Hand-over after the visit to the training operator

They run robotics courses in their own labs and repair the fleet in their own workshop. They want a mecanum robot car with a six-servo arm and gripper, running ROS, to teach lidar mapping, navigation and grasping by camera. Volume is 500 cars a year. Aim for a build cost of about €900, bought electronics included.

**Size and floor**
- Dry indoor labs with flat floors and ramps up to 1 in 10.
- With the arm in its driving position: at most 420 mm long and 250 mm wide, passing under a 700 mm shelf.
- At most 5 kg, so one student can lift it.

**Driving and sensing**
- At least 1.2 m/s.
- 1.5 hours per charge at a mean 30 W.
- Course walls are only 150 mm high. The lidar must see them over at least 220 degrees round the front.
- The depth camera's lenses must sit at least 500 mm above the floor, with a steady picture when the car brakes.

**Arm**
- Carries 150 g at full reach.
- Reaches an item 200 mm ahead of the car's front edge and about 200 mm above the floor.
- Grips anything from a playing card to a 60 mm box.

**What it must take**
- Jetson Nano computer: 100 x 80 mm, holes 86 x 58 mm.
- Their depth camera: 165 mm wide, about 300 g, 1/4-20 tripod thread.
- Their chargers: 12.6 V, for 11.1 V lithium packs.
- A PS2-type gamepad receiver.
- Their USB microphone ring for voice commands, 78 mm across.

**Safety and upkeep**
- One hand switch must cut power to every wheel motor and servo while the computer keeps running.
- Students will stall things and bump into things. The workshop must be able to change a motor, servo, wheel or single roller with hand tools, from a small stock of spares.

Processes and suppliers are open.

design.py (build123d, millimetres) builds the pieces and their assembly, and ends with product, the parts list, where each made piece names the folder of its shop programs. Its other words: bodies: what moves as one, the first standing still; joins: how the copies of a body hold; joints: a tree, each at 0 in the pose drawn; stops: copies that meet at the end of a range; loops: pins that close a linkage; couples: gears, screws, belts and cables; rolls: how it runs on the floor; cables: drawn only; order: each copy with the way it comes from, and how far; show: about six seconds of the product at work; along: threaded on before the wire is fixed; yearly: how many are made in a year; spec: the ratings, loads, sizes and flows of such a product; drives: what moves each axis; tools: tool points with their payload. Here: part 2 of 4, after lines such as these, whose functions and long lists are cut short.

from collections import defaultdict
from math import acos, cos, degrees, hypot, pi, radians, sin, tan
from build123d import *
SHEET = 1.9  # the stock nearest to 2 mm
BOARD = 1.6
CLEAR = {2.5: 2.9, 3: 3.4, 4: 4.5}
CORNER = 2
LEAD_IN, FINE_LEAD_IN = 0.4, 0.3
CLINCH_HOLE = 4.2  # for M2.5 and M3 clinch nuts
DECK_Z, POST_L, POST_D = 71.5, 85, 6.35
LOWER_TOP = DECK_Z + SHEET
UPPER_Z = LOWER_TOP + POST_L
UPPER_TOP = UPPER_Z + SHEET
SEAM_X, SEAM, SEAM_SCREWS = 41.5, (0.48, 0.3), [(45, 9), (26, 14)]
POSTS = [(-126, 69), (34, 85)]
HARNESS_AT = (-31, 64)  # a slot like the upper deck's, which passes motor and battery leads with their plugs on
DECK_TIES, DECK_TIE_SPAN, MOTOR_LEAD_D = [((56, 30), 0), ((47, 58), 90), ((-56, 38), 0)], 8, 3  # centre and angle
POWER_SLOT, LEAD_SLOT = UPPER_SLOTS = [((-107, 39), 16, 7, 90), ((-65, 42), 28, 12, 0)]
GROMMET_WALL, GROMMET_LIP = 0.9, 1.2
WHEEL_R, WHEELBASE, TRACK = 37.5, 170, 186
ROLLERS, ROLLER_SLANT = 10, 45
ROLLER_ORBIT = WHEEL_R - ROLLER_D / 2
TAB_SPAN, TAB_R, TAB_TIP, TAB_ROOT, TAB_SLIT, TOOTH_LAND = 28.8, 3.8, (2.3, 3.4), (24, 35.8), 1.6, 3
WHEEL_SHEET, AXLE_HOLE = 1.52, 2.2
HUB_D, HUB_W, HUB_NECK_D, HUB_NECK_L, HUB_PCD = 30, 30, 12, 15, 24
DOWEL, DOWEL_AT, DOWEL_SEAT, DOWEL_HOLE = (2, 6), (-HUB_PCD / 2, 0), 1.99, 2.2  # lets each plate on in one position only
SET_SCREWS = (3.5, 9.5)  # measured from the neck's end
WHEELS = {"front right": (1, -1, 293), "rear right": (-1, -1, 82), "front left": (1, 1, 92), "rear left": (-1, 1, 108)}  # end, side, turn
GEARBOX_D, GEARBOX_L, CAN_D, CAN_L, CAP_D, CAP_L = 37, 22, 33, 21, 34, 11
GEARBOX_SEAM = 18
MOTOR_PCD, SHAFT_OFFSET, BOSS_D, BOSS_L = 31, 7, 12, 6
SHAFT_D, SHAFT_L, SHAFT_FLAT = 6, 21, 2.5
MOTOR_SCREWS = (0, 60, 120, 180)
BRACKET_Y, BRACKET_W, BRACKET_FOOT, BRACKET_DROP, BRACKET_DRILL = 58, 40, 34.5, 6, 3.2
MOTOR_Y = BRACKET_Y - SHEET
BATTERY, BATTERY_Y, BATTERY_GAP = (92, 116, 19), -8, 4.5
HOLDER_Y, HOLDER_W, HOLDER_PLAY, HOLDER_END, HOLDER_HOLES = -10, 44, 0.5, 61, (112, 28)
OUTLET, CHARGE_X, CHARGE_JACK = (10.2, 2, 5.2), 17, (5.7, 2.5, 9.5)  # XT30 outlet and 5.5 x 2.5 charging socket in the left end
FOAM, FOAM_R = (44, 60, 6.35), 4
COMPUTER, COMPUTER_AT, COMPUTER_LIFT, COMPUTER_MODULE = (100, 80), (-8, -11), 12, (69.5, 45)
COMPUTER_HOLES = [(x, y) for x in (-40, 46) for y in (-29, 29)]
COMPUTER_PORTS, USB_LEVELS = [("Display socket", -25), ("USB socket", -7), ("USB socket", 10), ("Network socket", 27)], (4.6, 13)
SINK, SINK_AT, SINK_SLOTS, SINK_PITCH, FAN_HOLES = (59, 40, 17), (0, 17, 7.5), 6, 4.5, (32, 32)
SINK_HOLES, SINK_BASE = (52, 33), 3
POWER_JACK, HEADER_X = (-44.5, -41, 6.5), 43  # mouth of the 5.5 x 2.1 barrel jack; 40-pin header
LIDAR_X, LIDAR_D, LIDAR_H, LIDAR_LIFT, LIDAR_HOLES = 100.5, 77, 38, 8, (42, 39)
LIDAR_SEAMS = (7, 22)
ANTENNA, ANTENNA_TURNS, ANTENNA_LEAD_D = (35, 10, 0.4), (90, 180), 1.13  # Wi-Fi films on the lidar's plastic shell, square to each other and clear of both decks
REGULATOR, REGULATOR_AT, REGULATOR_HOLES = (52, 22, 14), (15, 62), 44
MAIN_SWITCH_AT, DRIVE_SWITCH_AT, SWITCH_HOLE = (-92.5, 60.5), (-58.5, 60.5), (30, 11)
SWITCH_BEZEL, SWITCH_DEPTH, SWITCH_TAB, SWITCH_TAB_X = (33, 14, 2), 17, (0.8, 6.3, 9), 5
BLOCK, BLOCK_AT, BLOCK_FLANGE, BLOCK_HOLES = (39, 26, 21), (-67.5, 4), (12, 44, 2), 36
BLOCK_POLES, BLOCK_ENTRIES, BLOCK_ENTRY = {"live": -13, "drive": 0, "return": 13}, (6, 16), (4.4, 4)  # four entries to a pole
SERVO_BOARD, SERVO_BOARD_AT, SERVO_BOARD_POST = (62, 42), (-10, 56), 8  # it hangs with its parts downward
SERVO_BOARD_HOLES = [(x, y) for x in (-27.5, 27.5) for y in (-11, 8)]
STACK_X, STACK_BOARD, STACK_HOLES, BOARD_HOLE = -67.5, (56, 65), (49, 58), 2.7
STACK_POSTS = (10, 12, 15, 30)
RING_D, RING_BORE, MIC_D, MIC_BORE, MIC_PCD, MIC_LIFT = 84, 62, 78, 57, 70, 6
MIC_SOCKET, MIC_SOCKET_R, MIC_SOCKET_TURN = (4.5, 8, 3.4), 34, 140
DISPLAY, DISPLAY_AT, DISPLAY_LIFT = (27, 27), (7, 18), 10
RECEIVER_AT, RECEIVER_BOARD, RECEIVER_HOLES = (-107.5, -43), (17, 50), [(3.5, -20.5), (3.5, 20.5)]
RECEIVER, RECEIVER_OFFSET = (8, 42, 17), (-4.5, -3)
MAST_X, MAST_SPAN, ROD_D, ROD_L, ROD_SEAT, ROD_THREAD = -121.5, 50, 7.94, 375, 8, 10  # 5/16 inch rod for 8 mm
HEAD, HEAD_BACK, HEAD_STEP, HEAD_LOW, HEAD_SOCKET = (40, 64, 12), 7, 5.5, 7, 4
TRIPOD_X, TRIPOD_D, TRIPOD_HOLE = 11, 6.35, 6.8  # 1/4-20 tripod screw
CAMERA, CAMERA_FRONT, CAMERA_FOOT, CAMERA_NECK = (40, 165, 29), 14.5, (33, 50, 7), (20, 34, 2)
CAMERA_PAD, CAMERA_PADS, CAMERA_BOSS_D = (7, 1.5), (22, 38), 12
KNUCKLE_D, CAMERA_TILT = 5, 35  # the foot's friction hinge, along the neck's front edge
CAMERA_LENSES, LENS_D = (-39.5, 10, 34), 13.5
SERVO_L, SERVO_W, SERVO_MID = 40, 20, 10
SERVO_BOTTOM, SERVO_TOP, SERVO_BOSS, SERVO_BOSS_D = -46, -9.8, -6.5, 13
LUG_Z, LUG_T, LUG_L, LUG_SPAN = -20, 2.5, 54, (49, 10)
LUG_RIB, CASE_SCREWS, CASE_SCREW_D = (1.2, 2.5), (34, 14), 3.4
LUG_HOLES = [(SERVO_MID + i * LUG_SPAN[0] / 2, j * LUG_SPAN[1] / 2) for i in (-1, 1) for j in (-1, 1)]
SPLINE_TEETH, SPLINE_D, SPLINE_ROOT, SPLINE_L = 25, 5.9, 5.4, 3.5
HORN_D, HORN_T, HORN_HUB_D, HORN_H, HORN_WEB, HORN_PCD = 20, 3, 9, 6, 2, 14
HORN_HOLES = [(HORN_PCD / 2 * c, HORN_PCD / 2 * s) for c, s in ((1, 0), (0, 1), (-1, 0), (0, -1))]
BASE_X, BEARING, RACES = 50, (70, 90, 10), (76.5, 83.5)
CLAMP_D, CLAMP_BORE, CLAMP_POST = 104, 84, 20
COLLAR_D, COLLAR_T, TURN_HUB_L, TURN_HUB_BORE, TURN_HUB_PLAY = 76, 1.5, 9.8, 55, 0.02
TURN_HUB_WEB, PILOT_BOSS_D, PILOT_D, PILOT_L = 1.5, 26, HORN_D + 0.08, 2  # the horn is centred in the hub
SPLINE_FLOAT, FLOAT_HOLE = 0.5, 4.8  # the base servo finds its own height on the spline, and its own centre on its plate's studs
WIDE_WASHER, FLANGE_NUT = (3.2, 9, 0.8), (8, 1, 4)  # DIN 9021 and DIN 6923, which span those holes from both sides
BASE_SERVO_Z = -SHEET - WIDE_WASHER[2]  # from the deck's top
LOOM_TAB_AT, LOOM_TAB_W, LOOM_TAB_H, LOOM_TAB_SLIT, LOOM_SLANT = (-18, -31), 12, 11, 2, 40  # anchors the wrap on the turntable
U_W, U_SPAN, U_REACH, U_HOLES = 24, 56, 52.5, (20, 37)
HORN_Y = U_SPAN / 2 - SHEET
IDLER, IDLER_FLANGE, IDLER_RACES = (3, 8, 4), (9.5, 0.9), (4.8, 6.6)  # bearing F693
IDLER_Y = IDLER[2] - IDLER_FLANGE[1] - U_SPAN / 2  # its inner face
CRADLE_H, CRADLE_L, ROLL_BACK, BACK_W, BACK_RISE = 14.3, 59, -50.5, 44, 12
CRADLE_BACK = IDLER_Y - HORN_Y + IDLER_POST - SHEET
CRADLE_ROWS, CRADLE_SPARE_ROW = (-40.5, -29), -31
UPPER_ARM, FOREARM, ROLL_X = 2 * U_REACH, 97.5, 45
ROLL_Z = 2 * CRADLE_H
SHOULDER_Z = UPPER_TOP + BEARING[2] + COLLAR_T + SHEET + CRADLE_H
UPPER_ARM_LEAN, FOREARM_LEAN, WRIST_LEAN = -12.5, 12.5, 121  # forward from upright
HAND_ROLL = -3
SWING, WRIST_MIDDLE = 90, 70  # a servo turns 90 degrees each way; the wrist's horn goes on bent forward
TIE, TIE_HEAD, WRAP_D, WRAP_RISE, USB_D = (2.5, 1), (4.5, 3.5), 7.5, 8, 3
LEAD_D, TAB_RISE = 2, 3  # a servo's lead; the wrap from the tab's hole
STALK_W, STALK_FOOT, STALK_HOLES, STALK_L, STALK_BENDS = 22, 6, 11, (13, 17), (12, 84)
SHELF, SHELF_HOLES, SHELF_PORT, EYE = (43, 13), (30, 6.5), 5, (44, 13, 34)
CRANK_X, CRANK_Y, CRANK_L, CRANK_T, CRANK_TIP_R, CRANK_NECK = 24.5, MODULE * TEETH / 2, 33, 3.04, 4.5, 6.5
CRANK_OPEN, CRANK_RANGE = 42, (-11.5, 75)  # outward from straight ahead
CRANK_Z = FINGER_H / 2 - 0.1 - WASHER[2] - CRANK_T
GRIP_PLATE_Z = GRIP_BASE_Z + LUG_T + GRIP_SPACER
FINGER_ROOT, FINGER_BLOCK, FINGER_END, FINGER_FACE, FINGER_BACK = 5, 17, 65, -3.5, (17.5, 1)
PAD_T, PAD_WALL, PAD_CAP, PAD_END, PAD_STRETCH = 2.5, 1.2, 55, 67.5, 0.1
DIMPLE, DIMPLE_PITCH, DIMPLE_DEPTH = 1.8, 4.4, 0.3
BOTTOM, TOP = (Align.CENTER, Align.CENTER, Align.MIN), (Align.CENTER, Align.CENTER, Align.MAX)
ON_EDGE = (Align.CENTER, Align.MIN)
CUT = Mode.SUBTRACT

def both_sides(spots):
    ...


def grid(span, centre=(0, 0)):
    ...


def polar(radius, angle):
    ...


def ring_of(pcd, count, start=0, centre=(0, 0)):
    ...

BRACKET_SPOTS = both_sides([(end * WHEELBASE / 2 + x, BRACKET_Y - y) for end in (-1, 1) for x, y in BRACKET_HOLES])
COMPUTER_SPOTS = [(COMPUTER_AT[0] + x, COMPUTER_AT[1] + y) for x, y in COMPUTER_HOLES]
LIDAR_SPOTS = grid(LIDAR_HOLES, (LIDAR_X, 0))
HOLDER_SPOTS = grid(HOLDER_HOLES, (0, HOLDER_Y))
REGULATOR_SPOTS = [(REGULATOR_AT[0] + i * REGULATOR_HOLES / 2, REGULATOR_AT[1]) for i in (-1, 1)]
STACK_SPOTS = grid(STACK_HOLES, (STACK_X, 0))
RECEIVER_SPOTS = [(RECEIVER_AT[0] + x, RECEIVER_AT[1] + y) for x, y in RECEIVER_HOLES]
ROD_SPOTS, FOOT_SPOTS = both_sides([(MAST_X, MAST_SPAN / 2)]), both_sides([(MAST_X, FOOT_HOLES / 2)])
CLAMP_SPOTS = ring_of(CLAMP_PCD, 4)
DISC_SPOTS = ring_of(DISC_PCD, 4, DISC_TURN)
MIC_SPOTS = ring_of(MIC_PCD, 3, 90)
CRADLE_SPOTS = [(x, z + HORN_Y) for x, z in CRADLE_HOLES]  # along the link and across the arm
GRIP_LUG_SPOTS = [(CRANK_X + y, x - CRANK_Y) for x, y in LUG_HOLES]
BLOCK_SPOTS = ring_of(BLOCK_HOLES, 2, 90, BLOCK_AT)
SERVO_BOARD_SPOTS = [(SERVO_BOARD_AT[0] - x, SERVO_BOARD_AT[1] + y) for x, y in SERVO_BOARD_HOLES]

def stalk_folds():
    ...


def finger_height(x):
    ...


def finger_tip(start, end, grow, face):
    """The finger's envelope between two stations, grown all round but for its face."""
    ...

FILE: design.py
def make_finger_pad():
    """A dimpled strip with a cap that is stretched over the fingertip."""
    face = FINGER_FACE - PAD_T
    cap, pocket = finger_tip(PAD_CAP, PAD_END, PAD_WALL, face), finger_tip(PAD_CAP - 1, FINGER_END, -PAD_STRETCH, FINGER_FACE)
    with BuildPart() as pad:
        with BuildSketch(Plane.XZ.offset(-face)):
            edge = [(x, finger_height(x) / 2 + PAD_WALL) for x in (FINGER_BLOCK + 0.5, PAD_CAP)]
            Polygon(*[(x, -z) for x, z in edge], *edge[::-1], align=None)
            fillet(vertices().group_by(Axis.X)[0], CORNER)
        extrude(amount=-PAD_T)
        add(cap)
        fillet(edges().filter_by(Axis.Y).group_by(Axis.X)[-1], 1.5)
        add(pocket, mode=CUT)
        with BuildSketch(Plane.XZ.offset(-face)):
            spots = [(FINGER_BLOCK + 4 + i * DIMPLE_PITCH / 2, j * DIMPLE_PITCH / 2) for i in range(20) for j in range(-2, 3) if (i + j) % 2]
            with Locations(spots):
                Rectangle(DIMPLE, DIMPLE, rotation=45)
        extrude(amount=-DIMPLE_DEPTH, mode=CUT)
    return pad.part


# ---------------------------------------------------------------- bought units

def make_gearmotor():
    """Origin on the shaft at the gearbox's face."""
    with BuildPart() as motor:
        with Locations((0, SHAFT_OFFSET, 0)):
            Cylinder(GEARBOX_D / 2, GEARBOX_L, align=TOP)
            Cylinder(CAN_D / 2, GEARBOX_L + CAN_L, align=TOP)
        chamfer([e for e in edges().filter_by(GeomType.CIRCLE) if e.radius > CAN_D / 2 + 1], 0.6)
        with BuildSketch(Plane.XY.offset(-GEARBOX_SEAM)):  # the seam between the gearbox's shell and its back plate
            with Locations((0, SHAFT_OFFSET)):
                Circle(GEARBOX_D / 2 + 1)
                Circle(GEARBOX_D / 2 - 0.3, mode=CUT)
        extrude(amount=0.4, mode=CUT)
        Cylinder(BOSS_D / 2, BOSS_L, align=BOTTOM)
        with Locations((0, 0, BOSS_L)):
            Hole(SHAFT_D / 2 + 0.01, 2 * BOSS_L)
        with Locations(ring_of(MOTOR_PCD, 6, centre=(0, SHAFT_OFFSET))):
            Hole(3 / 2, 5.5)
    return motor.part


def make_motor_shaft():
    with BuildPart() as shaft:
        with Locations((0, 0, 0.1 - BOSS_L)):
            Cylinder(SHAFT_D / 2 - 0.015, SHAFT_L + BOSS_L - 0.1, align=BOTTOM)
        chamfer(edges().sort_by(Axis.Z)[-1], LEAD_IN)
        with Locations((-SHAFT_FLAT, 0, BOSS_L + 2)):
            Box(SHAFT_D, SHAFT_D, SHAFT_L, align=(Align.MAX, Align.CENTER, Align.MIN), mode=CUT)
    return shaft.part


def make_encoder_cap():
    with BuildPart() as cap:
        with Locations((0, SHAFT_OFFSET, -GEARBOX_L - CAN_L)):
            Cylinder(CAP_D / 2, CAP_L, align=TOP)
        fillet(edges().sort_by(Axis.Z)[0], 1.5)
        with Locations((-CAP_D / 2, SHAFT_OFFSET, -GEARBOX_L - CAN_L - CAP_L / 2)):
            Box(12, 14, 5, mode=CUT)
    return cap.part


def make_encoder_socket():
    """Six pins at 2 mm pitch."""
    with BuildPart() as socket:
        Box(7, 14, 5, align=(Align.MAX, Align.CENTER, Align.CENTER))
        with Locations((-7, 0, 0)):
            Box(2, 12, 3.4, mode=CUT)
    return socket.part


def make_battery():
    with BuildPart() as pack:
        Box(*BATTERY, align=TOP)
        fillet(edges().filter_by(Axis.Y), 4)
        fillet(faces().sort_by(Axis.Y)[0].edges() + faces().sort_by(Axis.Y)[-1].edges(), 2)
        with BuildSketch(Plane.XZ.offset(BATTERY[1] / 2), Plane.XZ.offset(-BATTERY[1] / 2)):  # the open ends of its sleeve
            with Locations((0, -BATTERY[2] / 2)):
                RectangleRounded(BATTERY[0] - 10, BATTERY[2] - 9, 2)
        extrude(amount=0.8, both=True, mode=CUT)
        with Locations((0, BATTERY[1] / 2, -BATTERY[2] / 2)):
            Box(OUTLET[0], 2 * OUTLET[1], OUTLET[2])
        with BuildSketch(Plane.XZ.offset(-BATTERY[1] / 2)):
            with Locations((CHARGE_X, -BATTERY[2] / 2)):
                Circle(CHARGE_JACK[0] / 2)
                Circle(CHARGE_JACK[1] / 2, mode=CUT)
        extrude(amount=CHARGE_JACK[2], mode=CUT)
    return pack.part


def make_computer():
    """Carrier board with its module, power jack and pin header."""
    with BuildPart() as computer:
        with BuildSketch():
            RectangleRounded(*COMPUTER, 3)
            with Locations(COMPUTER_HOLES):
                Circle(BOARD_HOLE / 2, mode=CUT)
        extrude(amount=BOARD)
        with Locations((SINK_AT[0], SINK_AT[1], BOARD)):
            Box(*COMPUTER_MODULE, SINK_AT[2], align=BOTTOM)
        with Locations((*SINK_AT[:2], BOARD + SINK_AT[2])), Locations(grid(SINK_HOLES)):
            Hole(2.5 / 2, 5)
        with Locations((*POWER_JACK[:2], BOARD)):
            Box(9, 9, 11, align=(Align.CENTER, Align.MIN, Align.MIN))
        with Locations(Pos(*POWER_JACK[:2], BOARD + POWER_JACK[2]) * Rot(90, 0, 0)):
            Hole(3, 7)
        with Locations((HEADER_X, 0, BOARD)):
            Box(5, 50.8, 2.5, align=BOTTOM)
            with GridLocations(2.54, 2.54, 2, 20):
                Box(0.64, 0.64, 8.5, align=BOTTOM)
    return computer.part


def make_heat_sink():
    with BuildPart() as sink:
        Box(*SINK, align=BOTTOM)
        with Locations((0, 0, SINK_BASE)):
            with GridLocations(1, SINK_PITCH, 1, SINK_SLOTS):
                Box(SINK[0], 2.8, SINK[2], align=BOTTOM, mode=CUT)
            with Locations(grid(SINK_HOLES)):
                Box(7, 7, SINK[2], align=BOTTOM, mode=CUT)
                Hole(CLEAR[2.5] / 2)
        with Locations((0, 0, SINK[2])), Locations(grid(FAN_HOLES)):
            Hole(2.5 / 2, 8)
    return sink.part


def port(size, mouths):
    """A shielded socket that opens toward -Y; mouths: width, height and level."""
    with BuildPart() as shell:
        Box(*size, align=(Align.CENTER, Align.MIN, Align.MIN))
        for width, height, level in mouths:
            with Locations((0, 0, level)):
                Box(width, 18, height, mode=CUT)
    return shell.part


def make_usb_socket():
    shell = port((14.5, 17, 15.5), [(12.5, 5.2, z - 1) for z in USB_LEVELS])
    with BuildPart() as socket:
        add(shell)
        with Locations([(0, 9, z) for z in USB_LEVELS]):
            Box(11, 10, 1.8, mode=CUT)
    return socket.part


def make_usb_tongue():
    with BuildPart() as tongue:
        Box(11, 13.5, 1.8, align=(Align.CENTER, Align.MAX, Align.CENTER))
    return tongue.part


def make_display_socket():
    return port((17, 17, 17.5), [(14, 4.6, 4), (15, 4.8, 13)])


def make_network_socket():
    return port((16, 21, 13.5), [(12, 8.5, 7.5), (6, 2.5, 2.5)])


def make_lidar():
    with BuildPart() as lidar:
        Cylinder(LIDAR_D / 2, LIDAR_H, align=BOTTOM)
        fillet(edges().sort_by(Axis.Z)[-1], 2.5)
        chamfer(edges().sort_by(Axis.Z)[0], 1.5)
        with BuildSketch(*[Plane.XY.offset(z) for z in LIDAR_SEAMS]):  # the seams over the base and under the window
            Circle(LIDAR_D / 2 + 1)
            Circle(LIDAR_D / 2 - 0.3, mode=CUT)
        extrude(amount=0.5, mode=CUT)
        with Locations((0, 0, LIDAR_H)):
            Hole(4, 0.4)
        with Locations((8, 8, 0)):
            Cylinder(14, LIDAR_LIFT - 2, align=TOP)
        with Locations(grid(LIDAR_HOLES)):
            Cylinder(3 / 2, 6, align=BOTTOM, mode=CUT)
    return lidar.part


def make_antenna():
    """A self-adhesive film, curved about the lidar's axis."""
    sweep = degrees(ANTENNA[0] / (LIDAR_D / 2))
    with BuildPart() as film:
        with BuildSketch(Plane.XZ.rotated((0, 0, -sweep / 2))):
            with Locations((LIDAR_D / 2, 0)):
                Rectangle(ANTENNA[2], ANTENNA[1], align=(Align.MIN, Align.CENTER))
        revolve(axis=Axis.Z, revolution_arc=sweep)
    return film.part


def make_servo_regulator():
    with BuildPart() as case:
        Box(*REGULATOR, align=BOTTOM)
        with Locations((0, 0, REGULATOR[2])), GridLocations(1, 4, 1, 5):
            Box(REGULATOR[0], 2, 3, align=TOP, mode=CUT)
        with GridLocations(REGULATOR_HOLES, 1, 2, 1):
            Cylinder(3 / 2, 6, align=BOTTOM, mode=CUT)
    return case.part


def make_rocker_switch():
    """Snaps into a 30 x 11 cut-out; its two tabs take 6.3 mm receptacles."""
    end, top = SWITCH_HOLE[0] / 2 - 0.1, SWITCH_BEZEL[2]
    with BuildPart() as switch:
        Box(2 * end, SWITCH_HOLE[1] - 0.2, SWITCH_DEPTH, align=TOP)
        Box(*SWITCH_BEZEL, align=BOTTOM)
        with Locations([(side * SWITCH_TAB_X, 0, -SWITCH_DEPTH) for side in (-1, 1)]):
            Box(*SWITCH_TAB, align=TOP)
        with BuildSketch(Plane.XZ):
            Polygon((end, -SHEET), (end, -8), (end + 0.6, -SHEET), align=None)
            mirror(about=Plane.YZ)
            Polygon((2 - end, top), (end - 2, top), (end - 2, top + 4), (0, top + 1.5), (2 - end, top + 1), align=None)
        extrude(amount=4.5, both=True)
    return switch.part


def make_distribution_block():
    """Origin on its back; each entry takes one ferrule, and has its release button beside it."""
    with BuildPart() as block:
        Box(*BLOCK, align=BOTTOM)
        Box(*BLOCK_FLANGE, align=BOTTOM)
        with Locations(ring_of(BLOCK_HOLES, 2, 90)):
            Hole(CLEAR[3] / 2)
        with Locations([(x, 0, BLOCK[2]) for x in BLOCK_POLES.values()]):
            with Locations(grid(BLOCK_ENTRIES)):
                Hole(BLOCK_ENTRY[0] / 2, BLOCK_ENTRY[1])
            with Locations(grid((BLOCK_ENTRIES[0], BLOCK_ENTRIES[1] / 3))):
                Box(3, 3, 2, mode=CUT)
    return block.part


def make_status_display():
    """Origin on the control board, under the glass."""
    with BuildPart() as display:
        with Locations((0, 0, DISPLAY_LIFT)):
            Box(*DISPLAY, 1.2, align=BOTTOM)
            Box(DISPLAY[0] - 1, 19, 2.8, align=BOTTOM)
        with Locations((0, DISPLAY[1] / 2 - 1.5, 0)):
            Box(10.2, 2.5, DISPLAY_LIFT, align=BOTTOM)
    return display.part


def make_gamepad_receiver():
    with BuildPart() as receiver:
        with BuildSketch():
            RectangleRounded(RECEIVER[0] - 1, RECEIVER[1] - 2, 2.5)
        extrude(amount=5)
        with BuildSketch(Plane.XY.offset(5)):
            RectangleRounded(*RECEIVER[:2], 2.5)
        extrude(amount=RECEIVER[2] - 5)
        with BuildSketch(Plane.XY.offset(RECEIVER[2])):
            RectangleRounded(RECEIVER[0] - 2, RECEIVER[1] - 2, 1.5)
        extrude(amount=-1, mode=CUT)
    return receiver.part


def make_microphone_ring():
    with BuildPart() as ring:
        with BuildSketch():
            Circle(MIC_D / 2)
            Circle(MIC_BORE / 2, mode=CUT)
            with Locations(MIC_SPOTS):
                Circle(BOARD_HOLE / 2, mode=CUT)
        extrude(amount=BOARD)
        with PolarLocations(MIC_PCD / 2 - 1, 6):
            Box(3.8, 3, 1.1, align=TOP)
    return ring.part


def make_microphone_socket():
    """Four pins at 1.25 mm pitch, for the USB lead; it opens toward +X."""
    with BuildPart() as socket:
        Box(*MIC_SOCKET, align=BOTTOM)
        with Locations((MIC_SOCKET[0] / 2, 0, MIC_SOCKET[2] / 2)):
            Box(5, MIC_SOCKET[1] - 1.6, MIC_SOCKET[2] - 1.2, mode=CUT)
    return socket.part


NECK_Z = CAMERA_PAD[1] + CAMERA_FOOT[2]
KNUCKLE = (CAMERA_NECK[0] / 2, 0, NECK_Z + CAMERA_NECK[2])
CAMERA_Z = KNUCKLE[2] + CAMERA[2] / 2


def make_camera_foot():
    """Origin under the pads, on its 1/4-20 tripod thread."""
    with BuildPart() as foot:
        with BuildSketch():
            Circle(CAMERA_BOSS_D / 2)
            with Locations(grid(CAMERA_PADS)):
                Circle(CAMERA_PAD[0] / 2)
        extrude(amount=CAMERA_PAD[1])
        with BuildSketch(Plane.XY.offset(CAMERA_PAD[1])):
            RectangleRounded(*CAMERA_FOOT[:2], 4)
        extrude(amount=CAMERA_FOOT[2])
        with Locations((0, 0, NECK_Z)):
            Box(*CAMERA_NECK, align=BOTTOM)
        with Locations(KNUCKLE):
            Cylinder(KNUCKLE_D / 2, CAMERA_NECK[1], rotation=(90, 0, 0))
        Cylinder(TRIPOD_D / 2, 6.5, align=BOTTOM, mode=CUT)
    return foot.part


def make_depth_camera():
    """In its foot's frame; level, it rests on the neck, and tilted down its front edge meets the foot."""
    front = Plane.YZ.offset(CAMERA_FRONT).shift_origin((CAMERA_FRONT, 0, CAMERA_Z))
    with BuildPart() as camera:
        with BuildSketch(front):
            SlotOverall(CAMERA[1], CAMERA[2])
        extrude(amount=-CAMERA[0])
        fillet(faces().sort_by(Axis.X)[-1].edges() + faces().sort_by(Axis.X)[0].edges(), 1.5)
        with BuildSketch(front):
            SlotOverall(CAMERA[1] - 7, CAMERA[2] - 7)
        extrude(amount=-0.4, mode=CUT)
        with BuildSketch(front):
            with Locations([(y, 0) for y in CAMERA_LENSES]):
                Circle(LENS_D / 2)
            with Locations((-25, 5), (-25, -4.5), (-62, 0), (60, 0)):
                Circle(1.2)
        extrude(amount=-2.5, mode=CUT)
        with Locations([(CAMERA_FRONT - CAMERA[0] / 2 - 3, side * CAMERA[1] / 2, CAMERA_Z) for side in (-1, 1)]):
            Box(CAMERA[0] - 1, 3, 3.5, mode=CUT)
        with Locations(KNUCKLE):
            Cylinder(KNUCKLE_D / 2 + 0.03, CAMERA_NECK[1] + 0.1, rotation=(90, 0, 0), mode=CUT)
    return camera.part


def make_camera_lens():
    with BuildPart() as lens:
        Cylinder(LENS_D / 2, 1.6, align=BOTTOM)
        with Locations((0, 0, 1.6)):
            CounterSinkHole(2, LENS_D / 2 - 1.5, 1.2, 150)
    return lens.part


def make_thumb_screw():
    with BuildPart() as screw:
        Cylinder(12.5, 9, align=BOTTOM)
        fillet(edges().sort_by(Axis.Z)[-1], 3)
        Cylinder(TRIPOD_D / 2, 17, align=TOP)
    return screw.part


def make_wrist_camera():
    """Origin under its foot; it looks along -Y."""
    with BuildPart() as camera:
        Box(*EYE, align=BOTTOM)
        fillet(edges(), 1)
        with Locations(Pos(0, -EYE[1] / 2, EYE[2] / 2) * Rot(90, 0, 0)):
            CounterSinkHole(1.5, 3.2, 1.5, 120)
        with GridLocations(SHELF_HOLES[0], 1, 2, 1):
            Cylinder(3 / 2, 5.5, align=BOTTOM, mode=CUT)
    return camera.part


def spline_points(play=0):
    return [polar(((SPLINE_ROOT if k % 2 else SPLINE_D) + play) / 2, k * 180 / SPLINE_TEETH) for k in range(2 * SPLINE_TEETH)]


def make_servo_horn():
    """Takes the 25-tooth spline of a standard servo."""
    with BuildPart() as horn:
        Cylinder(HORN_D / 2, HORN_T, align=TOP)
        Cylinder(HORN_HUB_D / 2, HORN_H, align=TOP)
        chamfer(edges().filter_by(GeomType.CIRCLE).sort_by(Axis.Z)[0], LEAD_IN)
        Hole(3.2 / 2)
        with Locations(HORN_HOLES):
            Hole(3 / 2)
        with BuildSketch(Plane.XY.offset(-HORN_H)):
            Polygon(*spline_points(0.04), align=None)
        extrude(amount=SPLINE_L, mode=CUT)
        with Locations((0, 0, -HORN_WEB)):
            Cylinder(SPLINE_ROOT / 2, HORN_H, align=TOP, mode=CUT)
    return horn.part


def make_servo_case():
    with BuildPart() as case:
        with BuildSketch(Plane.XY.offset(SERVO_BOTTOM)):
            with Locations((SERVO_MID, 0)):
                RectangleRounded(SERVO_L, SERVO_W, 1)
        extrude(amount=SERVO_TOP - SERVO_BOTTOM)
        with BuildSketch(Plane.XY.offset(SERVO_BOTTOM + 6), Plane.XY.offset(LUG_Z - 2)):  # seams of the three-part case
            with Locations((SERVO_MID, 0)):
                Rectangle(SERVO_L + 1, SERVO_W + 1)
                RectangleRounded(SERVO_L - 0.5, SERVO_W - 0.5, 1, mode=CUT)
        extrude(amount=0.3, mode=CUT)
        with BuildSketch(Plane.XY.offset(LUG_Z)):
            with Locations((SERVO_MID, 0)):
                RectangleRounded(LUG_L + 1, SERVO_W - 1.5, 1.5)
            with Locations(LUG_HOLES):
                Circle(2, mode=CUT)
        extrude(amount=LUG_T)
        with BuildSketch(Plane.XZ):  # a rib on each lug
            with Locations((SERVO_MID, LUG_Z + LUG_T)):
                Polygon((-LUG_L / 2, 0), (LUG_L / 2, 0), (SERVO_L / 2, LUG_RIB[1]), (-SERVO_L / 2, LUG_RIB[1]), align=None)
        extrude(amount=LUG_RIB[0] / 2, both=True)
        with BuildSketch(Plane.XY.offset(SERVO_BOTTOM)):  # the sunk heads of the case's four screws
            with Locations(grid(CASE_SCREWS, (SERVO_MID, 0))):
                Circle(CASE_SCREW_D / 2 + 0.3)
                Circle(CASE_SCREW_D / 2, mode=CUT)
                Rectangle(2, 0.5)
                Rectangle(0.5, 2)
        extrude(amount=1, mode=CUT)
        with Locations((0, 0, SERVO_BOSS)):
            Cylinder(SERVO_BOSS_D / 2, SERVO_BOSS - SERVO_TOP, align=TOP)
            Hole(SPLINE_D / 2 + 0.08, 8)
        with Locations((SERVO_MID - SERVO_L / 2, 0, SERVO_BOTTOM + 3)):
            Box(3.6, 3.4, 3)
    return case.part


def make_servo_output():
    with BuildPart() as output:
        with Locations((0, 0, -HORN_H - 0.1)):
            Cylinder(SPLINE_D / 2 + 0.05, 8.3, align=TOP)
        with BuildSketch(Plane.XY.offset(-HORN_H - 0.1)):
            Polygon(*spline_points(), align=None)
        extrude(amount=SPLINE_L)
        with Locations((0, 0, -HORN_WEB)):
            Cylinder(SPLINE_ROOT / 2 - 0.1, 1, align=TOP)
            Hole(3 / 2, 6)
    return output.part


def tube(bore, d, length, flange=None):
    with BuildPart() as ring:
        Cylinder(d / 2, length, align=BOTTOM)
        if flange:
            with Locations((0, 0, length)):
                Cylinder(flange[0] / 2, flange[1], align=TOP)
        Hole(bore / 2)
    return ring.part

def grommet(length, width):
    """Lines a slot; origin on the sheet's top."""
    with BuildPart() as bush:
        for level, grow, height in ((0, GROMMET_LIP, GROMMET_LIP), (0, 0, -SHEET), (-SHEET, 0.4, -2 * GROMMET_LIP), (GROMMET_LIP, -GROMMET_WALL, -3 * GROMMET_LIP - SHEET)):
            with BuildSketch(Plane.XY.offset(level)):
                SlotOverall(length + 2 * grow, width + 2 * grow)
            extrude(amount=height, taper=14 if level < 0 else 0, mode=CUT if grow < 0 else Mode.ADD)
    return bush.part


def make_power_slot_grommet():
    return grommet(*POWER_SLOT[1:3])


def make_lead_slot_grommet():
    return grommet(*LEAD_SLOT[1:3])


def cable_tie(inside):
    """Drawn tight round an outline, with its head toward -Y."""
    box = inside.bounding_box()
    with BuildPart() as tie:
        with BuildSketch():
            add(inside)
            offset(amount=TIE[1])
            add(inside, mode=CUT)
        extrude(amount=TIE[0] / 2, both=True)
        with Locations((0, box.min.Y - TIE[1] / 2)):
            Box(TIE_HEAD[0], TIE_HEAD[1], TIE_HEAD[0], align=(Align.CENTER, Align.MAX, Align.CENTER))
    return tie.part


def wrap_tie(edge, rise):
    """Origin on the wrap; it goes through a sheet's hole and round its edge. Edge and wrap are measured from the hole."""
    with BuildSketch() as inside:
        Circle(WRAP_D / 2)
        with Locations((edge - rise, WRAP_D / 2)):
            Rectangle(edge - 0.95, SHEET, align=(Align.MAX, Align.MIN))
        make_hull()
    return cable_tie(inside.sketch)


def make_arm_tie():
    return wrap_tie(U_W / 2, WRAP_RISE)


def make_turntable_tie():
    return wrap_tie(LOOM_TAB_W / 2, TAB_RISE)


def make_wrist_tie():
    """Origin on a servo's lead, which lies on the edge of the cradle's floor; it goes through the hole beside it."""
    with BuildSketch() as inside:
        Circle(LEAD_D / 2)
        with Locations((-LEAD_D / 2, LEAD_D / 2)):
            Rectangle(CRADLE_ROWS[0] - CRADLE_BACK - 2 * SHEET - 0.95, SHEET, align=Align.MIN)
        make_hull()
    return cable_tie(inside.sketch)


def make_loom_tie():
    """Origin on the wrap, which lies on the deck; it goes through two holes."""
    with BuildSketch() as inside:
        Circle(WRAP_D / 2)
        with Locations((0, WRAP_D / 2)):
            Rectangle(DECK_TIE_SPAN - TIE[1], SHEET, align=ON_EDGE)
        make_hull()
    return cable_tie(inside.sketch)


def make_mast_tie():
    with BuildSketch() as inside:
        Circle(ROD_D / 2)
        with Locations((0, -(ROD_D + USB_D) / 2)):
            Circle(USB_D / 2)
        make_hull()
    return cable_tie(inside.sketch)


def make_deck_tie():
    """Origin on the deck's face; it goes through two holes and round two leads."""
    with BuildSketch() as inside:
        with Locations((0, -MOTOR_LEAD_D)):
            Rectangle(DECK_TIE_SPAN - TIE[1], MOTOR_LEAD_D + SHEET, align=ON_EDGE)
    return cable_tie(inside.sketch)


def make_base_inner_ring():
    return tube(BEARING[0], RACES[0], BEARING[2])


def make_base_outer_ring():
    """With its shields."""
    with BuildPart() as ring:
        Cylinder(BEARING[1] / 2, BEARING[2], align=BOTTOM)
        chamfer(edges().filter_by(GeomType.CIRCLE), 0.5)
        Hole(RACES[0] / 2 + 0.03)
        with Locations((0, 0, 0), (0, 0, BEARING[2])):
            Cylinder(RACES[1] / 2, 1.2, mode=CUT)
    return ring.part


def make_idler_inner_ring():
    return tube(IDLER[0], IDLER_RACES[0], IDLER[2])


def make_idler_outer_ring():
    blank = tube(IDLER_RACES[0] + 0.06, IDLER[1], IDLER[2], IDLER_FLANGE)
    with BuildPart() as ring:
        add(blank)
        with Locations((0, 0, 0), (0, 0, IDLER[2])):
            Cylinder(IDLER_RACES[1] / 2, 0.6, mode=CUT)
    return ring.part


# ---------------------------------------------------------------- standard parts

HEADS = {"ISO7380": {2.5: (4.7, 1.4), 3: (5.7, 1.65), 4: (7.6, 2.2)}, "ISO7045": {2.5: (5, 2.1), 3: (5.6, 2.4)}, "ISO4762": {2: (3.8, 2), 3: (5.5, 3)}}
KEYS = {"ISO7380": {2.5: 1.5, 3: 2, 4: 2.5}, "ISO4762": {2: 1.5, 3: 2.5}}
SCREWS = {  # thread lock is of medium strength, so that it can be undone; it would crack the housings of lidar and camera, whose screws have a patch
    "Button screw M3x5, thread lock": ("ISO7380", 3, 5), "Button screw M3x6, thread lock": ("ISO7380", 3, 6),
    "Button screw M3x8, thread lock": ("ISO7380", 3, 8), "Button screw M3x10": ("ISO7380", 3, 10), "Cap screw M3x4, thread lock": ("ISO4762", 3, 4),
    "Black screw M3x5, thread lock": ("ISO7380", 3, 5), "Black screw M3x6, thread lock": ("ISO7380", 3, 6), "Black screw M3x8, thread lock": ("ISO7380", 3, 8),
    "Horn screw M3x6, thread lock": ("ISO7380", 3, 6), "Crank screw M3x6, thread lock": ("ISO7380", 3, 6),
    "Idler screw M3x8, thread lock": ("ISO7380", 3, 8), "Motor screw M3x6, thread lock": ("ISO7380", 3, 6),
    "Hub screw M3x8, thread lock": ("ISO4762", 3, 8), "Roller axle M2x35, thread lock": ("ISO4762", 2, 35), "Rod screw M4x10, thread lock": ("ISO7380", 4, 10),
    "Clamp screw M3x20, thread lock": ("ISO7045", 3, 20), "Pan screw M3x14, nylon patch": ("ISO7045", 3, 14), "Black screw M3x6, nylon patch": ("ISO7380", 3, 6),
    "Pan screw M2.5x4, thread lock": ("ISO7045", 2.5, 4), "Pan screw M2.5x5, thread lock": ("ISO7045", 2.5, 5), "Pan screw M2.5x6, thread lock": ("ISO7045", 2.5, 6),
    "Pan screw M2.5x16, thread lock": ("ISO7045", 2.5, 16), "Pan screw M2.5x18": ("ISO7045", 2.5, 18), "Pan screw M2.5x25": ("ISO7045", 2.5, 25),
}
NUTS = {2: (4, 1.6), 2.5: (5, 2), 3: (5.5, 2.4)}
STANDOFF_FLATS, STANDOFF_STUD = {2.5: 4.5, 3: 4.7}, {2.5: 6, 3: 8}


def make_screw(standard, d, length):
    head_d, head_h = HEADS[standard][d]
    rim, crown = {"ISO7380": (0.15, 0.25), "ISO7045": (0.45, 0.3), "ISO4762": (0.9, 0.45)}[standard]
    with BuildPart() as screw:
        with BuildSketch(Plane.XZ):
            with BuildLine():
                Polyline((crown * head_d, head_h), (0, head_h), (0, -length), (0.38 * d, -length), (d / 2, 0.12 * d - length), (d / 2, 0), (head_d / 2, 0), (head_d / 2, rim * head_h))
                RadiusArc((head_d / 2, rim * head_h), (crown * head_d, head_h), -head_d / 2)
            make_face()
        revolve(axis=Axis.Z)
        with BuildSketch(Plane.XY.offset(head_h)):
            if standard in KEYS:
                RegularPolygon(KEYS[standard][d] / 2, 6, major_radius=False)
            else:
                Rectangle(d, d / 4)
                Rectangle(d / 4, d)
        extrude(amount=-0.55 * head_h, mode=CUT)
    return screw.part


def make_dowel():
    with BuildPart() as dowel:
        Cylinder(DOWEL[0] / 2, DOWEL[1], align=BOTTOM)
        chamfer(edges().filter_by(GeomType.CIRCLE), 0.2)
    return dowel.part


def make_set_screw():
    with BuildPart() as screw:
        Cylinder(3 / 2, 4, align=TOP)
        chamfer(edges().sort_by(Axis.Z)[0], 0.35)
        with BuildSketch():
            RegularPolygon(0.75, 6, major_radius=False)
        extrude(amount=-1.5, mode=CUT)
    return screw.part


def make_nut(d, collar=0):
    flats, height = NUTS[d]
    with BuildPart() as nut:
        with BuildSketch():
            RegularPolygon(flats / 2, 6, major_radius=False)
        extrude(amount=height)
        if collar:
            Cylinder(0.47 * flats, height + collar, align=BOTTOM)
        Hole(d / 2)
    return nut.part


def make_flange_nut():
    with BuildPart() as nut:
        with BuildSketch():
            RegularPolygon(NUTS[3][0] / 2, 6, major_radius=False)
        extrude(amount=FLANGE_NUT[2])
        Cylinder(FLANGE_NUT[0] / 2, FLANGE_NUT[1], align=BOTTOM)
        Hole(3 / 2)
    return nut.part


def make_clinch_nut(d):
    with BuildPart() as nut:
        Cylinder(6.3 / 2, 1.5, align=BOTTOM)
        Cylinder(CLINCH_HOLE / 2, 0.9, align=TOP)
        Hole(d / 2)
    return nut.part


def make_stud():
    with BuildPart() as stud:
        Cylinder(2.5 / 2, 18, align=BOTTOM)
        chamfer(edges().sort_by(Axis.Z)[-1], 0.3)
    return stud.part


def make_standoff(d, length, male=False):
    with BuildPart() as standoff:
        with BuildSketch():
            RegularPolygon(STANDOFF_FLATS[d] / 2, 6, major_radius=False)
        extrude(amount=length)
        with Locations((0, 0, length)):
            Hole(d / 2, STANDOFF_STUD[d] + 1 if male else length)
        if male:
            Cylinder(d / 2, STANDOFF_STUD[d], align=TOP)
    return standoff.part


# ---------------------------------------------------------------- where each copy goes, in the order of assembly

places, bodies = defaultdict(list), defaultdict(list, frame=[])
joins, joints, drives, order = [], [], [], []
X, Y, Z = Vector(1, 0, 0), Vector(0, 1, 0), Vector(0, 0, 1)
WORLD = Location()


def frame_at(origin, z=Z, x=None):
    return Plane(origin, x or (Y if abs(Vector(z).X) > 0.9 else X), z).location


def point(frame, spot=(0, 0, 0)):
    return [round(v, 3) for v in (frame * Pos(*spot)).position]


def way(frame, direction=Z):
    return [round(v, 5) for v in (frame * Pos(Vector(direction))).position - frame.position]


def place(piece, body, at):
    places[piece].append(at)
    bodies[body].append(f"{piece}-{len(places[piece])}")
    return bodies[body][-1]


def put(steps, copies, direction=None, travel=30):
    steps.append({"put": copies} if not steps else {"put": copies, "from": list(direction), "travel": travel})
    return copies


def fit(steps, piece, body, frame, spots=((0, 0),), z=0, up=True, travel=30):
    """Copies at spots of the frame's level z, each coming in along its own Z."""
    ats = [frame * Pos(x, y, z) * Rot(0 if up else 180, 0, 0) for x, y in spots]
    return put(steps, [place(piece, body, at) for at in ats], way(ats[0]), travel)


def lay(steps, piece, body, at, direction=Z, travel=30):
    """One copy, coming from a direction of its own frame."""
    return put(steps, [place(piece, body, at)], way(at, direction), travel)[0]


def bolt(steps, screw, nut, body, frame, spots, top, bottom, aside=None):
    """Screws whose heads bear at the level top, with nuts at the level bottom; aside: the side from which a nut reaches its screw."""
    fit(steps, screw, body, frame, spots, top, top > bottom, SCREWS[screw][2] + 10)
    if not aside:
        return fit(steps, nut, body, frame, spots, bottom, top < bottom, 12)
    for spot in sorted(spots, key=lambda spot: Vector(spot).dot(aside(spot))):
        nuts = fit(steps, nut, body, frame, [spot], bottom, top < bottom)
        steps[-1] = {"put": nuts, "path": [way(frame, Z * (-4.8 if top > bottom else 4.8)), way(frame, aside(spot) * 30)]}


def mount(steps, name, group, direction, travel):
    steps.append({"group": name, "steps": group})
    put(steps, ["@" + name], direction, travel)


def hinge(name, on, moves, frame, direction=Z, **more):
    joints.append({"name": name, "type": "hinge", "on": on, "moves": moves, "at": point(frame), "axis": way(frame, direction), **more})


# A servo may bear 36% of its stall torque for long. The stretched arm with its payload asks 1.59 N m of the shoulder and 0.89 N m of the elbow.
SERVO_RATINGS = {"Servo": {"rated": 0.7, "peak": 2.0, "speed": 375}, "Elbow servo": {"rated": 1.05, "peak": 2.9, "speed": 375}, "Shoulder servo": {"rated": 1.6, "peak": 4.4, "speed": 330}}


def servo(steps, joint, case_body, case_at, horn_body, horn_at, direction=Z):
    kind = {"shoulder": "Shoulder servo", "elbow": "Elbow servo"}.get(joint, "Servo")
    copies = put(steps, [place(kind + " case", case_body, case_at), place(kind + " output", horn_body, horn_at)], way(case_at, direction), 30)
    drives.append({"joint": joint, "by": copies, **SERVO_RATINGS[kind]})


def swing(drawn, middle=0):
    """A servo's half turn, from the pose as drawn; within it the controller keeps the arm off itself, the deck, the boards and the mast."""
    return [middle - SWING - drawn, middle + SWING - drawn]


def cradled_servo(steps, joint, case_body, case_at, horn_body, horn_at, direction=Y):
    servo(steps, joint, case_body, case_at, horn_body, horn_at, direction)
    fit(steps, "Black screw M3x6, thread lock", case_body, case_at, LUG_HOLES, LUG_Z + LUG_T, travel=12)
    lay(steps, "Servo horn", horn_body, horn_at, travel=12)


def clinch(steps, sheet, body, frame, spots, z, up=True, size=3):
    joins.extend([nut, sheet, "press"] for nut in fit(steps, f"Clinch nut M{size}", body, frame, spots, z, up, 3))


def cradle_with_nuts(steps, body, at, pivot_x, direction):
    pressed = []
    sheet = lay(pressed, "Servo cradle", body, at)
    joins.append([fit(pressed, "Idler standoff", body, at, [(pivot_x, 0)], CRADLE_BACK + SHEET, False)[0], sheet, "press"])
    pressed[-1].update({"from": way(at), "travel": 4})
    clinch(pressed, sheet, body, at, LUG_HOLES, LUG_Z - SHEET, False)
    mount(steps, body + " cradle", pressed, way(at, direction), 30)
    return sheet


def tie(piece, body, at, to):
    order.append({"put": [place(piece, body, at)], "in_place": "tied"})
    joins.append([order[-1]["put"][0], to, "tie"])


def bracket_with_idler(steps, body, at, case_body, pivot_at):
    """The bearing is pressed into the bare bracket, whose cheek lies on an anvil."""
    pressed, seat = [], pivot_at * frame_at((0, IDLER_Y, 0), -Y)
    bracket = lay(pressed, "U bracket", body, at)
    rings = put(pressed, [place("Idler outer ring", body, seat), place("Idler inner ring", case_body, seat)], way(seat), 8)
    joins.append([rings[0], bracket, "press"])
    mount(steps, bracket + " with idler", pressed, way(at, -X), 30)
    return bracket


def pin_cheeks(steps, case_body, case_at, horn_body, horn_at):
    """One cheek is screwed to the horn, the other's idler to the cradle."""
    fit(steps, "Horn screw M3x6, thread lock", horn_body, horn_at)
    fit(steps, "Black screw M3x5, thread lock", horn_body, horn_at, HORN_HOLES, SHEET)
    fit(steps, "Idler screw M3x8, thread lock", case_body, case_at, z=IDLER_Y - HORN_Y - IDLER[2], up=False)


# Lower deck
lower_deck = lay(order, "Lower deck", "frame", Pos(0, 0, DECK_Z))
clinch(order, lower_deck, "frame", WORLD, HOLDER_SPOTS, LOWER_TOP)
fit(order, "Cap screw M3x4, thread lock", "frame", WORLD, both_sides(SEAM_SCREWS), LOWER_TOP)
joins.append([fit(order, "Lead slot grommet", "frame", WORLD, [HARNESS_AT], LOWER_TOP, travel=8)[0], lower_deck, "snap"])
for end, side, _ in WHEELS.values():
    lay(order, "Motor bracket", "frame", frame_at((end * WHEELBASE / 2, side * BRACKET_Y, DECK_Z), Z, X * -side), -Z)
bolt(order, "Button screw M3x8, thread lock", "Lock nut M3", "frame", WORLD, BRACKET_SPOTS, LOWER_TOP, DECK_Z - SHEET)
fit(order, "Spacer 8", "frame", WORLD, LIDAR_SPOTS, LOWER_TOP)
lidar = lay(order, "Lidar", "frame", Pos(LIDAR_X, 0, LOWER_TOP + LIDAR_LIFT))
fit(order, "Pan screw M3x14, nylon patch", "frame", WORLD, LIDAR_SPOTS, DECK_Z, False)
antennas = [Pos(LIDAR_X, 0, LOWER_TOP + LIDAR_LIFT + sum(LIDAR_SEAMS) / 2) * Rot(0, 0, turn) for turn in ANTENNA_TURNS]
joins += [[lay(order, "Wi-Fi antenna", "frame", at, X, 10), lidar, "glue"] for at in antennas]
lay(order, "Servo regulator", "frame", Pos(*REGULATOR_AT, LOWER_TOP))
fit(order, "Button screw M3x6, thread lock", "frame", WORLD, REGULATOR_SPOTS, DECK_Z, False)
fit(order, "Standoff 12", "frame", WORLD, COMPUTER_SPOTS, LOWER_TOP)
fit(order, "Pan screw M2.5x6, thread lock", "frame", WORLD, COMPUTER_SPOTS, DECK_Z, False)
computer = Pos(*COMPUTER_AT, LOWER_TOP + COMPUTER_LIFT + BOARD)
steps = []  # sold in one piece; these steps and joins are its own maker's
carrier = lay(steps, "Computer", "frame", computer * Pos(0, 0, -BOARD))
lay(steps, "Computer heat sink", "frame", computer * Pos(*SINK_AT))
fit(steps, "Pan screw M2.5x6, thread lock", "frame", computer * Pos(*SINK_AT), grid(SINK_HOLES), SINK_BASE)
for piece, x in COMPUTER_PORTS:
    mouth = computer * Pos(x, -COMPUTER[1] / 2 - 1)
    shell = lay(steps, piece, "frame", mouth)
    joins.append([shell, carrier, "solder"])
    joins += [[lay(steps, "USB tongue", "frame", mouth * Pos(0, 14, z), -Y), shell, "press"] for z in USB_LEVELS if piece == "USB socket"]
mount(order, "computer", steps, Z, 30)
fit(order, "Pan screw M2.5x6, thread lock", "frame", computer, COMPUTER_HOLES)
fit(order, "Deck post", "frame", WORLD, both_sides(POSTS), LOWER_TOP)
fit(order, "Button screw M3x8, thread lock", "frame", WORLD, both_sides(POSTS), DECK_Z, False)

# Motors and wheels
motors, treads = {}, []
for name, (end, side, turn) in WHEELS.items():
    body, hand = name + " wheel", end * side
    motor = motors[name] = frame_at((end * WHEELBASE / 2, side * MOTOR_Y, WHEEL_R), Y * side, X * -side)
    unit = [place("Gearmotor", "frame", motor), place("Motor shaft", body, motor * Rot(0, 0, turn)), place("Encoder cap", "frame", motor),
            place("Encoder socket", "frame", motor * Pos(6 - CAP_D / 2, SHAFT_OFFSET, -GEARBOX_L - CAN_L - CAP_L / 2))]
    put(order, unit, -Z, 45)
    fit(order, "Motor screw M3x6, thread lock", "frame", motor, [(x, y + SHAFT_OFFSET) for x, y in (polar(MOTOR_PCD / 2, a) for a in MOTOR_SCREWS)], SHEET)
    wheel, steps = motor * Pos(0, 0, TRACK / 2 - MOTOR_Y) * Rot(0, 0, turn), []
    hinge(body, "frame", body, wheel, Z * side)
    drives.append({"joint": body, "by": unit[:2], "rated": 0.1, "peak": 0.45, "speed": 2190})
    hub, hub_ends = lay(steps, "Wheel hub", body, wheel), (wheel, wheel * Rot(180, 0, 0))
    for hub_end in hub_ends:
        joins.append([fit(steps, "Hub dowel", body, hub_end, [DOWEL_AT], HUB_W / 2 + WHEEL_SHEET - DOWEL[1], travel=8)[0], hub, "press"])
        fit(steps, "Right wheel plate" if hand > 0 else "Left wheel plate", body, hub_end, z=HUB_W / 2)
    fit(steps, "Hub screw M3x8, thread lock", body, hub_ends[1], ring_of(HUB_PCD, 3), HUB_W / 2 + WHEEL_SHEET)
    treads.append([body])
    for k in range(ROLLERS):
        roller, spinner = wheel * Rot(0, 0, k * 360 / ROLLERS) * Pos(ROLLER_ORBIT, 0) * Rot(-hand * ROLLER_SLANT, 0, 0), f"{name} roller {k + 1}"
        moulded = []
        sleeve, tyre = lay(moulded, "Roller sleeve", spinner, roller), lay(moulded, "Roller", spinner, roller)
        lay(moulded, "Axle tube", body, roller)
        mount(steps, spinner, moulded, way(roller, X), 15)
        joins.append([tyre, sleeve, "overmould"])
        treads[-1].append(tyre)
        bolt(steps, "Roller axle M2x35, thread lock", "Nut M2", body, roller * Rot(0, 0, 30), [(0, 0)], TAB_SPAN / 2 + WHEEL_SHEET, -TAB_SPAN / 2 - WHEEL_SHEET)
        hinge(spinner, body, spinner, roller)
    fit(steps, "Hub screw M3x8, thread lock", body, hub_ends[0], ring_of(HUB_PCD, 3), HUB_W / 2 + WHEEL_SHEET)  # last, once the ten tubes have set the outer plate's angle
    mount(order, body, steps, way(wheel), 20)  # pushed home, until the shaft meets the bore's floor
    fit(order, "Set screw M3x4, thread lock", body, wheel * Pos(0, 0, -HUB_W / 2 - HUB_NECK_L) * Rot(0, -90, 0), [(z, 0) for z in SET_SCREWS], SHAFT_FLAT + 4, travel=12)

# Battery
joins.append([lay(order, "Battery pad", "frame", Pos(0, HOLDER_Y, DECK_Z - FOAM[2]), -Z), lower_deck, "glue"])  # self-adhesive; the pack squeezes it by 29%
lay(order, "Battery", "frame", Pos(0, BATTERY_Y, DECK_Z - BATTERY_GAP), -Z)
lay(order, "Battery holder", "frame", Pos(0, HOLDER_Y, DECK_Z), -Z)
fit(order, "Button screw M3x6, thread lock", "frame", WORLD, HOLDER_SPOTS, DECK_Z - SHEET, False)

# Upper deck with the base joint
upper, base = [], Pos(BASE_X, 0, UPPER_TOP)
upper_deck = lay(upper, "Upper deck", "frame", Pos(0, 0, UPPER_Z))
joins += [[post, upper_deck, "press"] for post in fit(upper, "Board standoff", "frame", WORLD, SERVO_BOARD_SPOTS, UPPER_TOP, False)]
upper[-1].update({"from": list(Z), "travel": 10})
servo_board = Pos(*SERVO_BOARD_AT, UPPER_TOP - SERVO_BOARD_POST - BOARD) * Rot(0, 180, 0)
lay(upper, "Servo board", "frame", servo_board * Pos(0, 0, -BOARD))
fit(upper, "Pan screw M2.5x6, thread lock", "frame", servo_board, SERVO_BOARD_HOLES)
for piece, (centre, _, _, angle) in (("Power slot grommet", POWER_SLOT), ("Lead slot grommet", LEAD_SLOT)):
    joins.append([lay(upper, piece, "frame", Pos(*centre, UPPER_TOP) * Rot(0, 0, angle), travel=8), upper_deck, "snap"])
put(upper, [place("Base outer ring", "frame", base), place("Base inner ring", "turntable", base)], Z)
fit(upper, "Clamp ring", "frame", base, z=BEARING[2])
# The ring stands clear of the deck and is the clamp's spring: its screws get 0.12 N m (200 N each), crosswise, and thread lock keeps that.
# The 800 N hold 17 N m of tilt, against the shoulder's 4.4 at stall; the posts splay 0.3 of the plate's 0.9 mm of float.
fit(upper, "Clamp screw M3x20, thread lock", "frame", base, CLAMP_SPOTS, BEARING[2] + SHEET)
put(upper, [place("Standoff 20", "frame", base * Pos(x, y, -SHEET - CLAMP_POST)) for x, y in CLAMP_SPOTS], -Z)
fit(upper, "Wide washer M3", "frame", base, CLAMP_SPOTS, -SHEET - CLAMP_POST, False)
fit(upper, "Turntable hub", "turntable", base, z=BEARING[2])
lay(upper, "Retaining ring", "turntable", base * Pos(0, 0, -SHEET), -Z)
fit(upper, "Button screw M3x6, thread lock", "turntable", base, DISC_SPOTS, -SHEET, False)
steps, base_servo = [], base * Pos(0, 0, BASE_SERVO_Z) * Rot(0, 0, 90)
lay(upper, "Servo horn", "turntable", base_servo * Pos(0, 0, SPLINE_FLOAT), -Z)  # it has no centre screw, so that the bearing alone carries the arm
fit(upper, "Black screw M3x8, thread lock", "turntable", base, HORN_HOLES, BEARING[2] - TURN_HUB_L + TURN_HUB_WEB)
clinch(steps, fit(steps, "Servo plate", "frame", base_servo, z=LUG_Z - SHEET)[0], "frame", base_servo, LUG_HOLES, LUG_Z - SHEET, False)
servo(steps, "base", "frame", base_servo, "turntable", base_servo)
fit(steps, "Black screw M3x6, thread lock", "frame", base_servo, LUG_HOLES, LUG_Z + LUG_T, travel=12)
mount(upper, "base servo", steps, -Z, 30)
fit(upper, "Flange nut M3, thread lock", "frame", base_servo, CLAMP_SPOTS, LUG_Z - SHEET, False)  # last, once the spline has centred the servo, with the posts held by their flats: 0.25 N m, which holds 15 N m by friction
hinge("base", "frame", "turntable", base, range=swing(0))

# Switches, distribution block, mast foot, receiver and board stack
for piece, spot in (("Main switch", MAIN_SWITCH_AT), ("Drive switch", DRIVE_SWITCH_AT)):
    joins.append([lay(upper, piece, "frame", Pos(*spot, UPPER_TOP)), upper_deck, "snap"])
block = Pos(*BLOCK_AT, UPPER_Z) * Rot(180, 0, 0)
lay(upper, "Distribution block", "frame", block)
bolt(upper, "Button screw M3x10", "Lock nut M3", "frame", WORLD, BLOCK_SPOTS, UPPER_TOP, UPPER_Z - BLOCK_FLANGE[2])
lay(upper, "Mast foot", "frame", Pos(MAST_X, 0, UPPER_TOP))
fit(upper, "Button screw M3x8, thread lock", "frame", WORLD, FOOT_SPOTS, UPPER_Z, False)
fit(upper, "Standoff 10", "frame", WORLD, STACK_SPOTS + RECEIVER_SPOTS, UPPER_TOP)
fit(upper, "Pan screw M2.5x6, thread lock", "frame", WORLD, STACK_SPOTS + RECEIVER_SPOTS, UPPER_Z, False)
receiver = Pos(*RECEIVER_AT, UPPER_TOP + STACK_POSTS[0] + BOARD)
receiver_board = lay(upper, "Receiver board", "frame", receiver * Pos(0, 0, -BOARD))
joins.append([lay(upper, "Gamepad receiver", "frame", receiver * Pos(*RECEIVER_OFFSET)), receiver_board, "solder"])  # it plugs into a soldered nine-pin socket that is drawn with it
fit(upper, "Pan screw M2.5x6, thread lock", "frame", receiver, RECEIVER_HOLES)
level, tiers = UPPER_TOP + STACK_POSTS[0], []
for piece, post in zip(("Driver board", "Driver board", "Control board"), STACK_POSTS[1:]):
    top_board = lay(upper, piece, "frame", Pos(STACK_X, 0, level))
    tiers.append(Pos(STACK_X, 0, level + BOARD))
    fit(upper, f"Stack post {post}", "frame", tiers[-1], grid(STACK_HOLES))
    level += BOARD + post
joins.append([lay(upper, "Status display", "frame", tiers[2] * Pos(*DISPLAY_AT)), top_board, "solder"])
steps, ring = [], Pos(STACK_X, 0, level)
lay(steps, "Ring carrier", "frame", ring)
fit(steps, "Standoff 6", "frame", ring, MIC_SPOTS, SHEET)
fit(steps, "Pan screw M2.5x5, thread lock", "frame", ring, MIC_SPOTS, 0, False)
mount(upper, "ring", steps, Z, 20)
fit(upper, "Pan screw M2.5x6, thread lock", "frame", ring, grid(STACK_HOLES), SHEET)
mic_socket = ring * Rot(0, 0, MIC_SOCKET_TURN) * Pos(MIC_SOCKET_R, 0, SHEET + MIC_LIFT + BOARD)
put(upper, [place("Microphone ring", "frame", ring * Pos(0, 0, SHEET + MIC_LIFT)), place("Microphone socket", "frame", mic_socket)], Z)
fit(upper, "Pan screw M2.5x4, thread lock", "frame", ring, MIC_SPOTS, SHEET + MIC_LIFT + BOARD)
rods = fit(upper, "Mast rod", "frame", WORLD, ROD_SPOTS, UPPER_TOP)
fit(upper, "Rod screw M4x10, thread lock", "frame", WORLD, ROD_SPOTS, UPPER_Z, False)
mount(order, "upper deck", upper, Z, 60)
fit(order, "Button screw M3x8, thread lock", "frame", WORLD, both_sides(POSTS), UPPER_TOP)

# Mast head and depth camera
head = Pos(MAST_X, 0, UPPER_TOP + ROD_L - HEAD_SOCKET)
lay(order, "Mast head", "frame", head)
fit(order, "Rod screw M4x10, thread lock", "frame", head, both_sides([(0, MAST_SPAN / 2)]), HEAD_LOW)
depth_camera = head * Pos(TRIPOD_X, 0, HEAD[2])
unit = put(order, [place("Camera foot", "frame", depth_camera), place("Depth camera", "depth camera", depth_camera),
                   *[place("Camera lens", "depth camera", depth_camera * frame_at((CAMERA_FRONT - 2.5, y, CAMERA_Z), X)) for y in CAMERA_LENSES]], Z)
hinge("camera tilt", "frame", "depth camera", depth_camera * Pos(KNUCKLE), Y, range=[0, CAMERA_TILT], holds_by=unit[:2])
end_stops = [{"joint": "camera tilt", "at": angle, "between": unit[:2]} for angle in (0, CAMERA_TILT)]
fit(order, "Thumb screw", "frame", head, [(TRIPOD_X, 0)], 0, False)

# The arm's frames: X along the link, Y to the left
turntable = Pos(BASE_X, 0, SHOULDER_Z)
upper_arm = turntable * Rot(0, UPPER_ARM_LEAN - 90, 0)
elbow = upper_arm * Pos(UPPER_ARM, 0, 0)
forearm = elbow * Rot(0, FOREARM_LEAN - UPPER_ARM_LEAN, 0)
forearm_end = forearm * Pos(FOREARM, 0, 0)
wrist = forearm_end * Rot(0, WRIST_LEAN - FOREARM_LEAN, 0)
hand = wrist * Pos(ROLL_X, 0, ROLL_Z) * Rot(HAND_ROLL, 0, 0)
ACROSS, ALONG, BACK = frame_at((0, HORN_Y, 0), Y), frame_at((0, 0, 0), X), Rot(0, 180, 0)

# Turntable and shoulder
steps = []
table = lay(steps, "Turntable", "turntable", turntable * Pos(0, 0, -CRADLE_H - SHEET))
cradle_with_nuts(steps, "turntable", turntable * ACROSS * Pos(2 * SERVO_MID, 0) * Rot(0, 0, 180), 2 * SERVO_MID, Y)
bolt(steps, "Black screw M3x8, thread lock", "Black nut M3", "turntable", turntable, CRADLE_SPOTS, SHEET - CRADLE_H, -CRADLE_H - SHEET)
mount(order, "turntable", steps, Z, 20)
fit(order, "Button screw M3x6, thread lock", "turntable", turntable, DISC_SPOTS, -CRADLE_H)
cradled_servo(order, "shoulder", "turntable", turntable * ACROSS, "upper arm", upper_arm * ACROSS, -Y)
hinge("shoulder", "turntable", "upper arm", turntable, Y, range=swing(UPPER_ARM_LEAN))

# Upper arm
steps = []
bracket_with_idler(steps, "upper arm", upper_arm, "turntable", turntable)
bracket_with_idler(steps, "upper arm", elbow * BACK, "forearm", forearm)
bolt(steps, "Black screw M3x8, thread lock", "Black nut M3", "upper arm", upper_arm * ALONG, HORN_HOLES, U_REACH + SHEET, U_REACH - SHEET)
mount(order, "upper arm", steps, way(upper_arm, X), 40)
pin_cheeks(order, "turntable", turntable * ACROSS, "upper arm", upper_arm * ACROSS)

# Forearm
steps = []
lay(steps, "Forearm angle", "forearm", forearm)
fore_u = bracket_with_idler(steps, "forearm", forearm_end * BACK, "wrist", wrist)
bolt(steps, "Black screw M3x8, thread lock", "Black nut M3", "forearm", forearm * ALONG, HORN_HOLES, FOREARM - U_REACH - SHEET, FOREARM - U_REACH + SHEET)
cradle_with_nuts(steps, "forearm", forearm * ACROSS, 0, -X)
bolt(steps, "Black screw M3x8, thread lock", "Black nut M3", "forearm", forearm, CRADLE_SPOTS, CRADLE_H - SHEET, CRADLE_H + SHEET)
cradled_servo(steps, "elbow", "forearm", forearm * ACROSS, "upper arm", elbow * ACROSS)
mount(order, "forearm", steps, way(upper_arm, X), 40)
pin_cheeks(order, "forearm", forearm * ACROSS, "upper arm", elbow * ACROSS)
hinge("elbow", "upper arm", "forearm", elbow, Y, range=swing(FOREARM_LEAN - UPPER_ARM_LEAN))

# Wrist
steps, pressed, roll = [], [], wrist * Pos(ROLL_X, 0, ROLL_Z) * ALONG
pitch_cradle = cradle_with_nuts(steps, "wrist", wrist * ACROSS, 0, Y)
roll_cradle = lay(pressed, "Roll cradle", "wrist", roll)
clinch(pressed, roll_cradle, "wrist", roll, LUG_HOLES, LUG_Z - SHEET, False)
clinch(pressed, roll_cradle, "wrist", wrist, CRADLE_SPOTS, CRADLE_H + SHEET)
mount(steps, "roll cradle", pressed, way(roll, Y), 30)
fit(steps, "Black screw M3x5, thread lock", "wrist", wrist, CRADLE_SPOTS, CRADLE_H - SHEET, False)
stalk = roll * Pos(0, 0, ROLL_BACK)
camera_bracket = lay(steps, "Camera bracket", "wrist", stalk, -Z)
bolt(steps, "Black screw M3x8, thread lock", "Black nut M3", "wrist", stalk, [(side * STALK_HOLES / 2, 0) for side in (-1, 1)], SHEET, -SHEET)
eye = stalk * stalk_folds()[-1].location * Pos(0, SHELF_HOLES[1], -SHEET) * Rot(0, 180, 0)
lay(steps, "Wrist camera", "wrist", eye)
fit(steps, "Black screw M3x6, nylon patch", "wrist", eye, [(side * SHELF_HOLES[0] / 2, 0) for side in (-1, 1)], -SHEET, False)
cradled_servo(steps, "wrist pitch", "wrist", wrist * ACROSS, "forearm", forearm_end * ACROSS)
cradled_servo(steps, "wrist roll", "wrist", roll, "hand", hand * ALONG)
fit(steps, "Horn screw M3x6, thread lock", "hand", hand * ALONG)
mount(order, "wrist", steps, way(forearm, X), 60)
pin_cheeks(order, "wrist", wrist * ACROSS, "forearm", forearm_end * ACROSS)
hinge("wrist pitch", "forearm", "wrist", wrist, Y, range=swing(WRIST_LEAN - FOREARM_LEAN, WRIST_MIDDLE))
hinge("wrist roll", "wrist", "hand", roll, range=swing(HAND_ROLL))

# Gripper
lay(order, "Gripper base", "hand", hand, X)
fit(order, "Button screw M3x5, thread lock", "hand", hand * ALONG, HORN_HOLES, SHEET)

cranks = {side: hand * Pos(CRANK_X, side * CRANK_Y, CRANK_Z) * Rot(0, 0, side * CRANK_OPEN) for side in (-1, 1)}
grip_servo = hand * Pos(CRANK_X, -CRANK_Y, CRANK_Z) * Rot(0, 0, 90)
servo(order, "gripper", "hand", grip_servo, "right crank", cranks[-1])
put(order, [place("Lug pillar", "hand", hand * Pos(x, y, GRIP_PLATE_Z) * Rot(180, 0, 0)) for x, y in GRIP_LUG_SPOTS], way(hand))
steps = []
pivot_plate = fit(steps, "Pivot plate", "hand", hand, z=GRIP_PLATE_Z)[0]
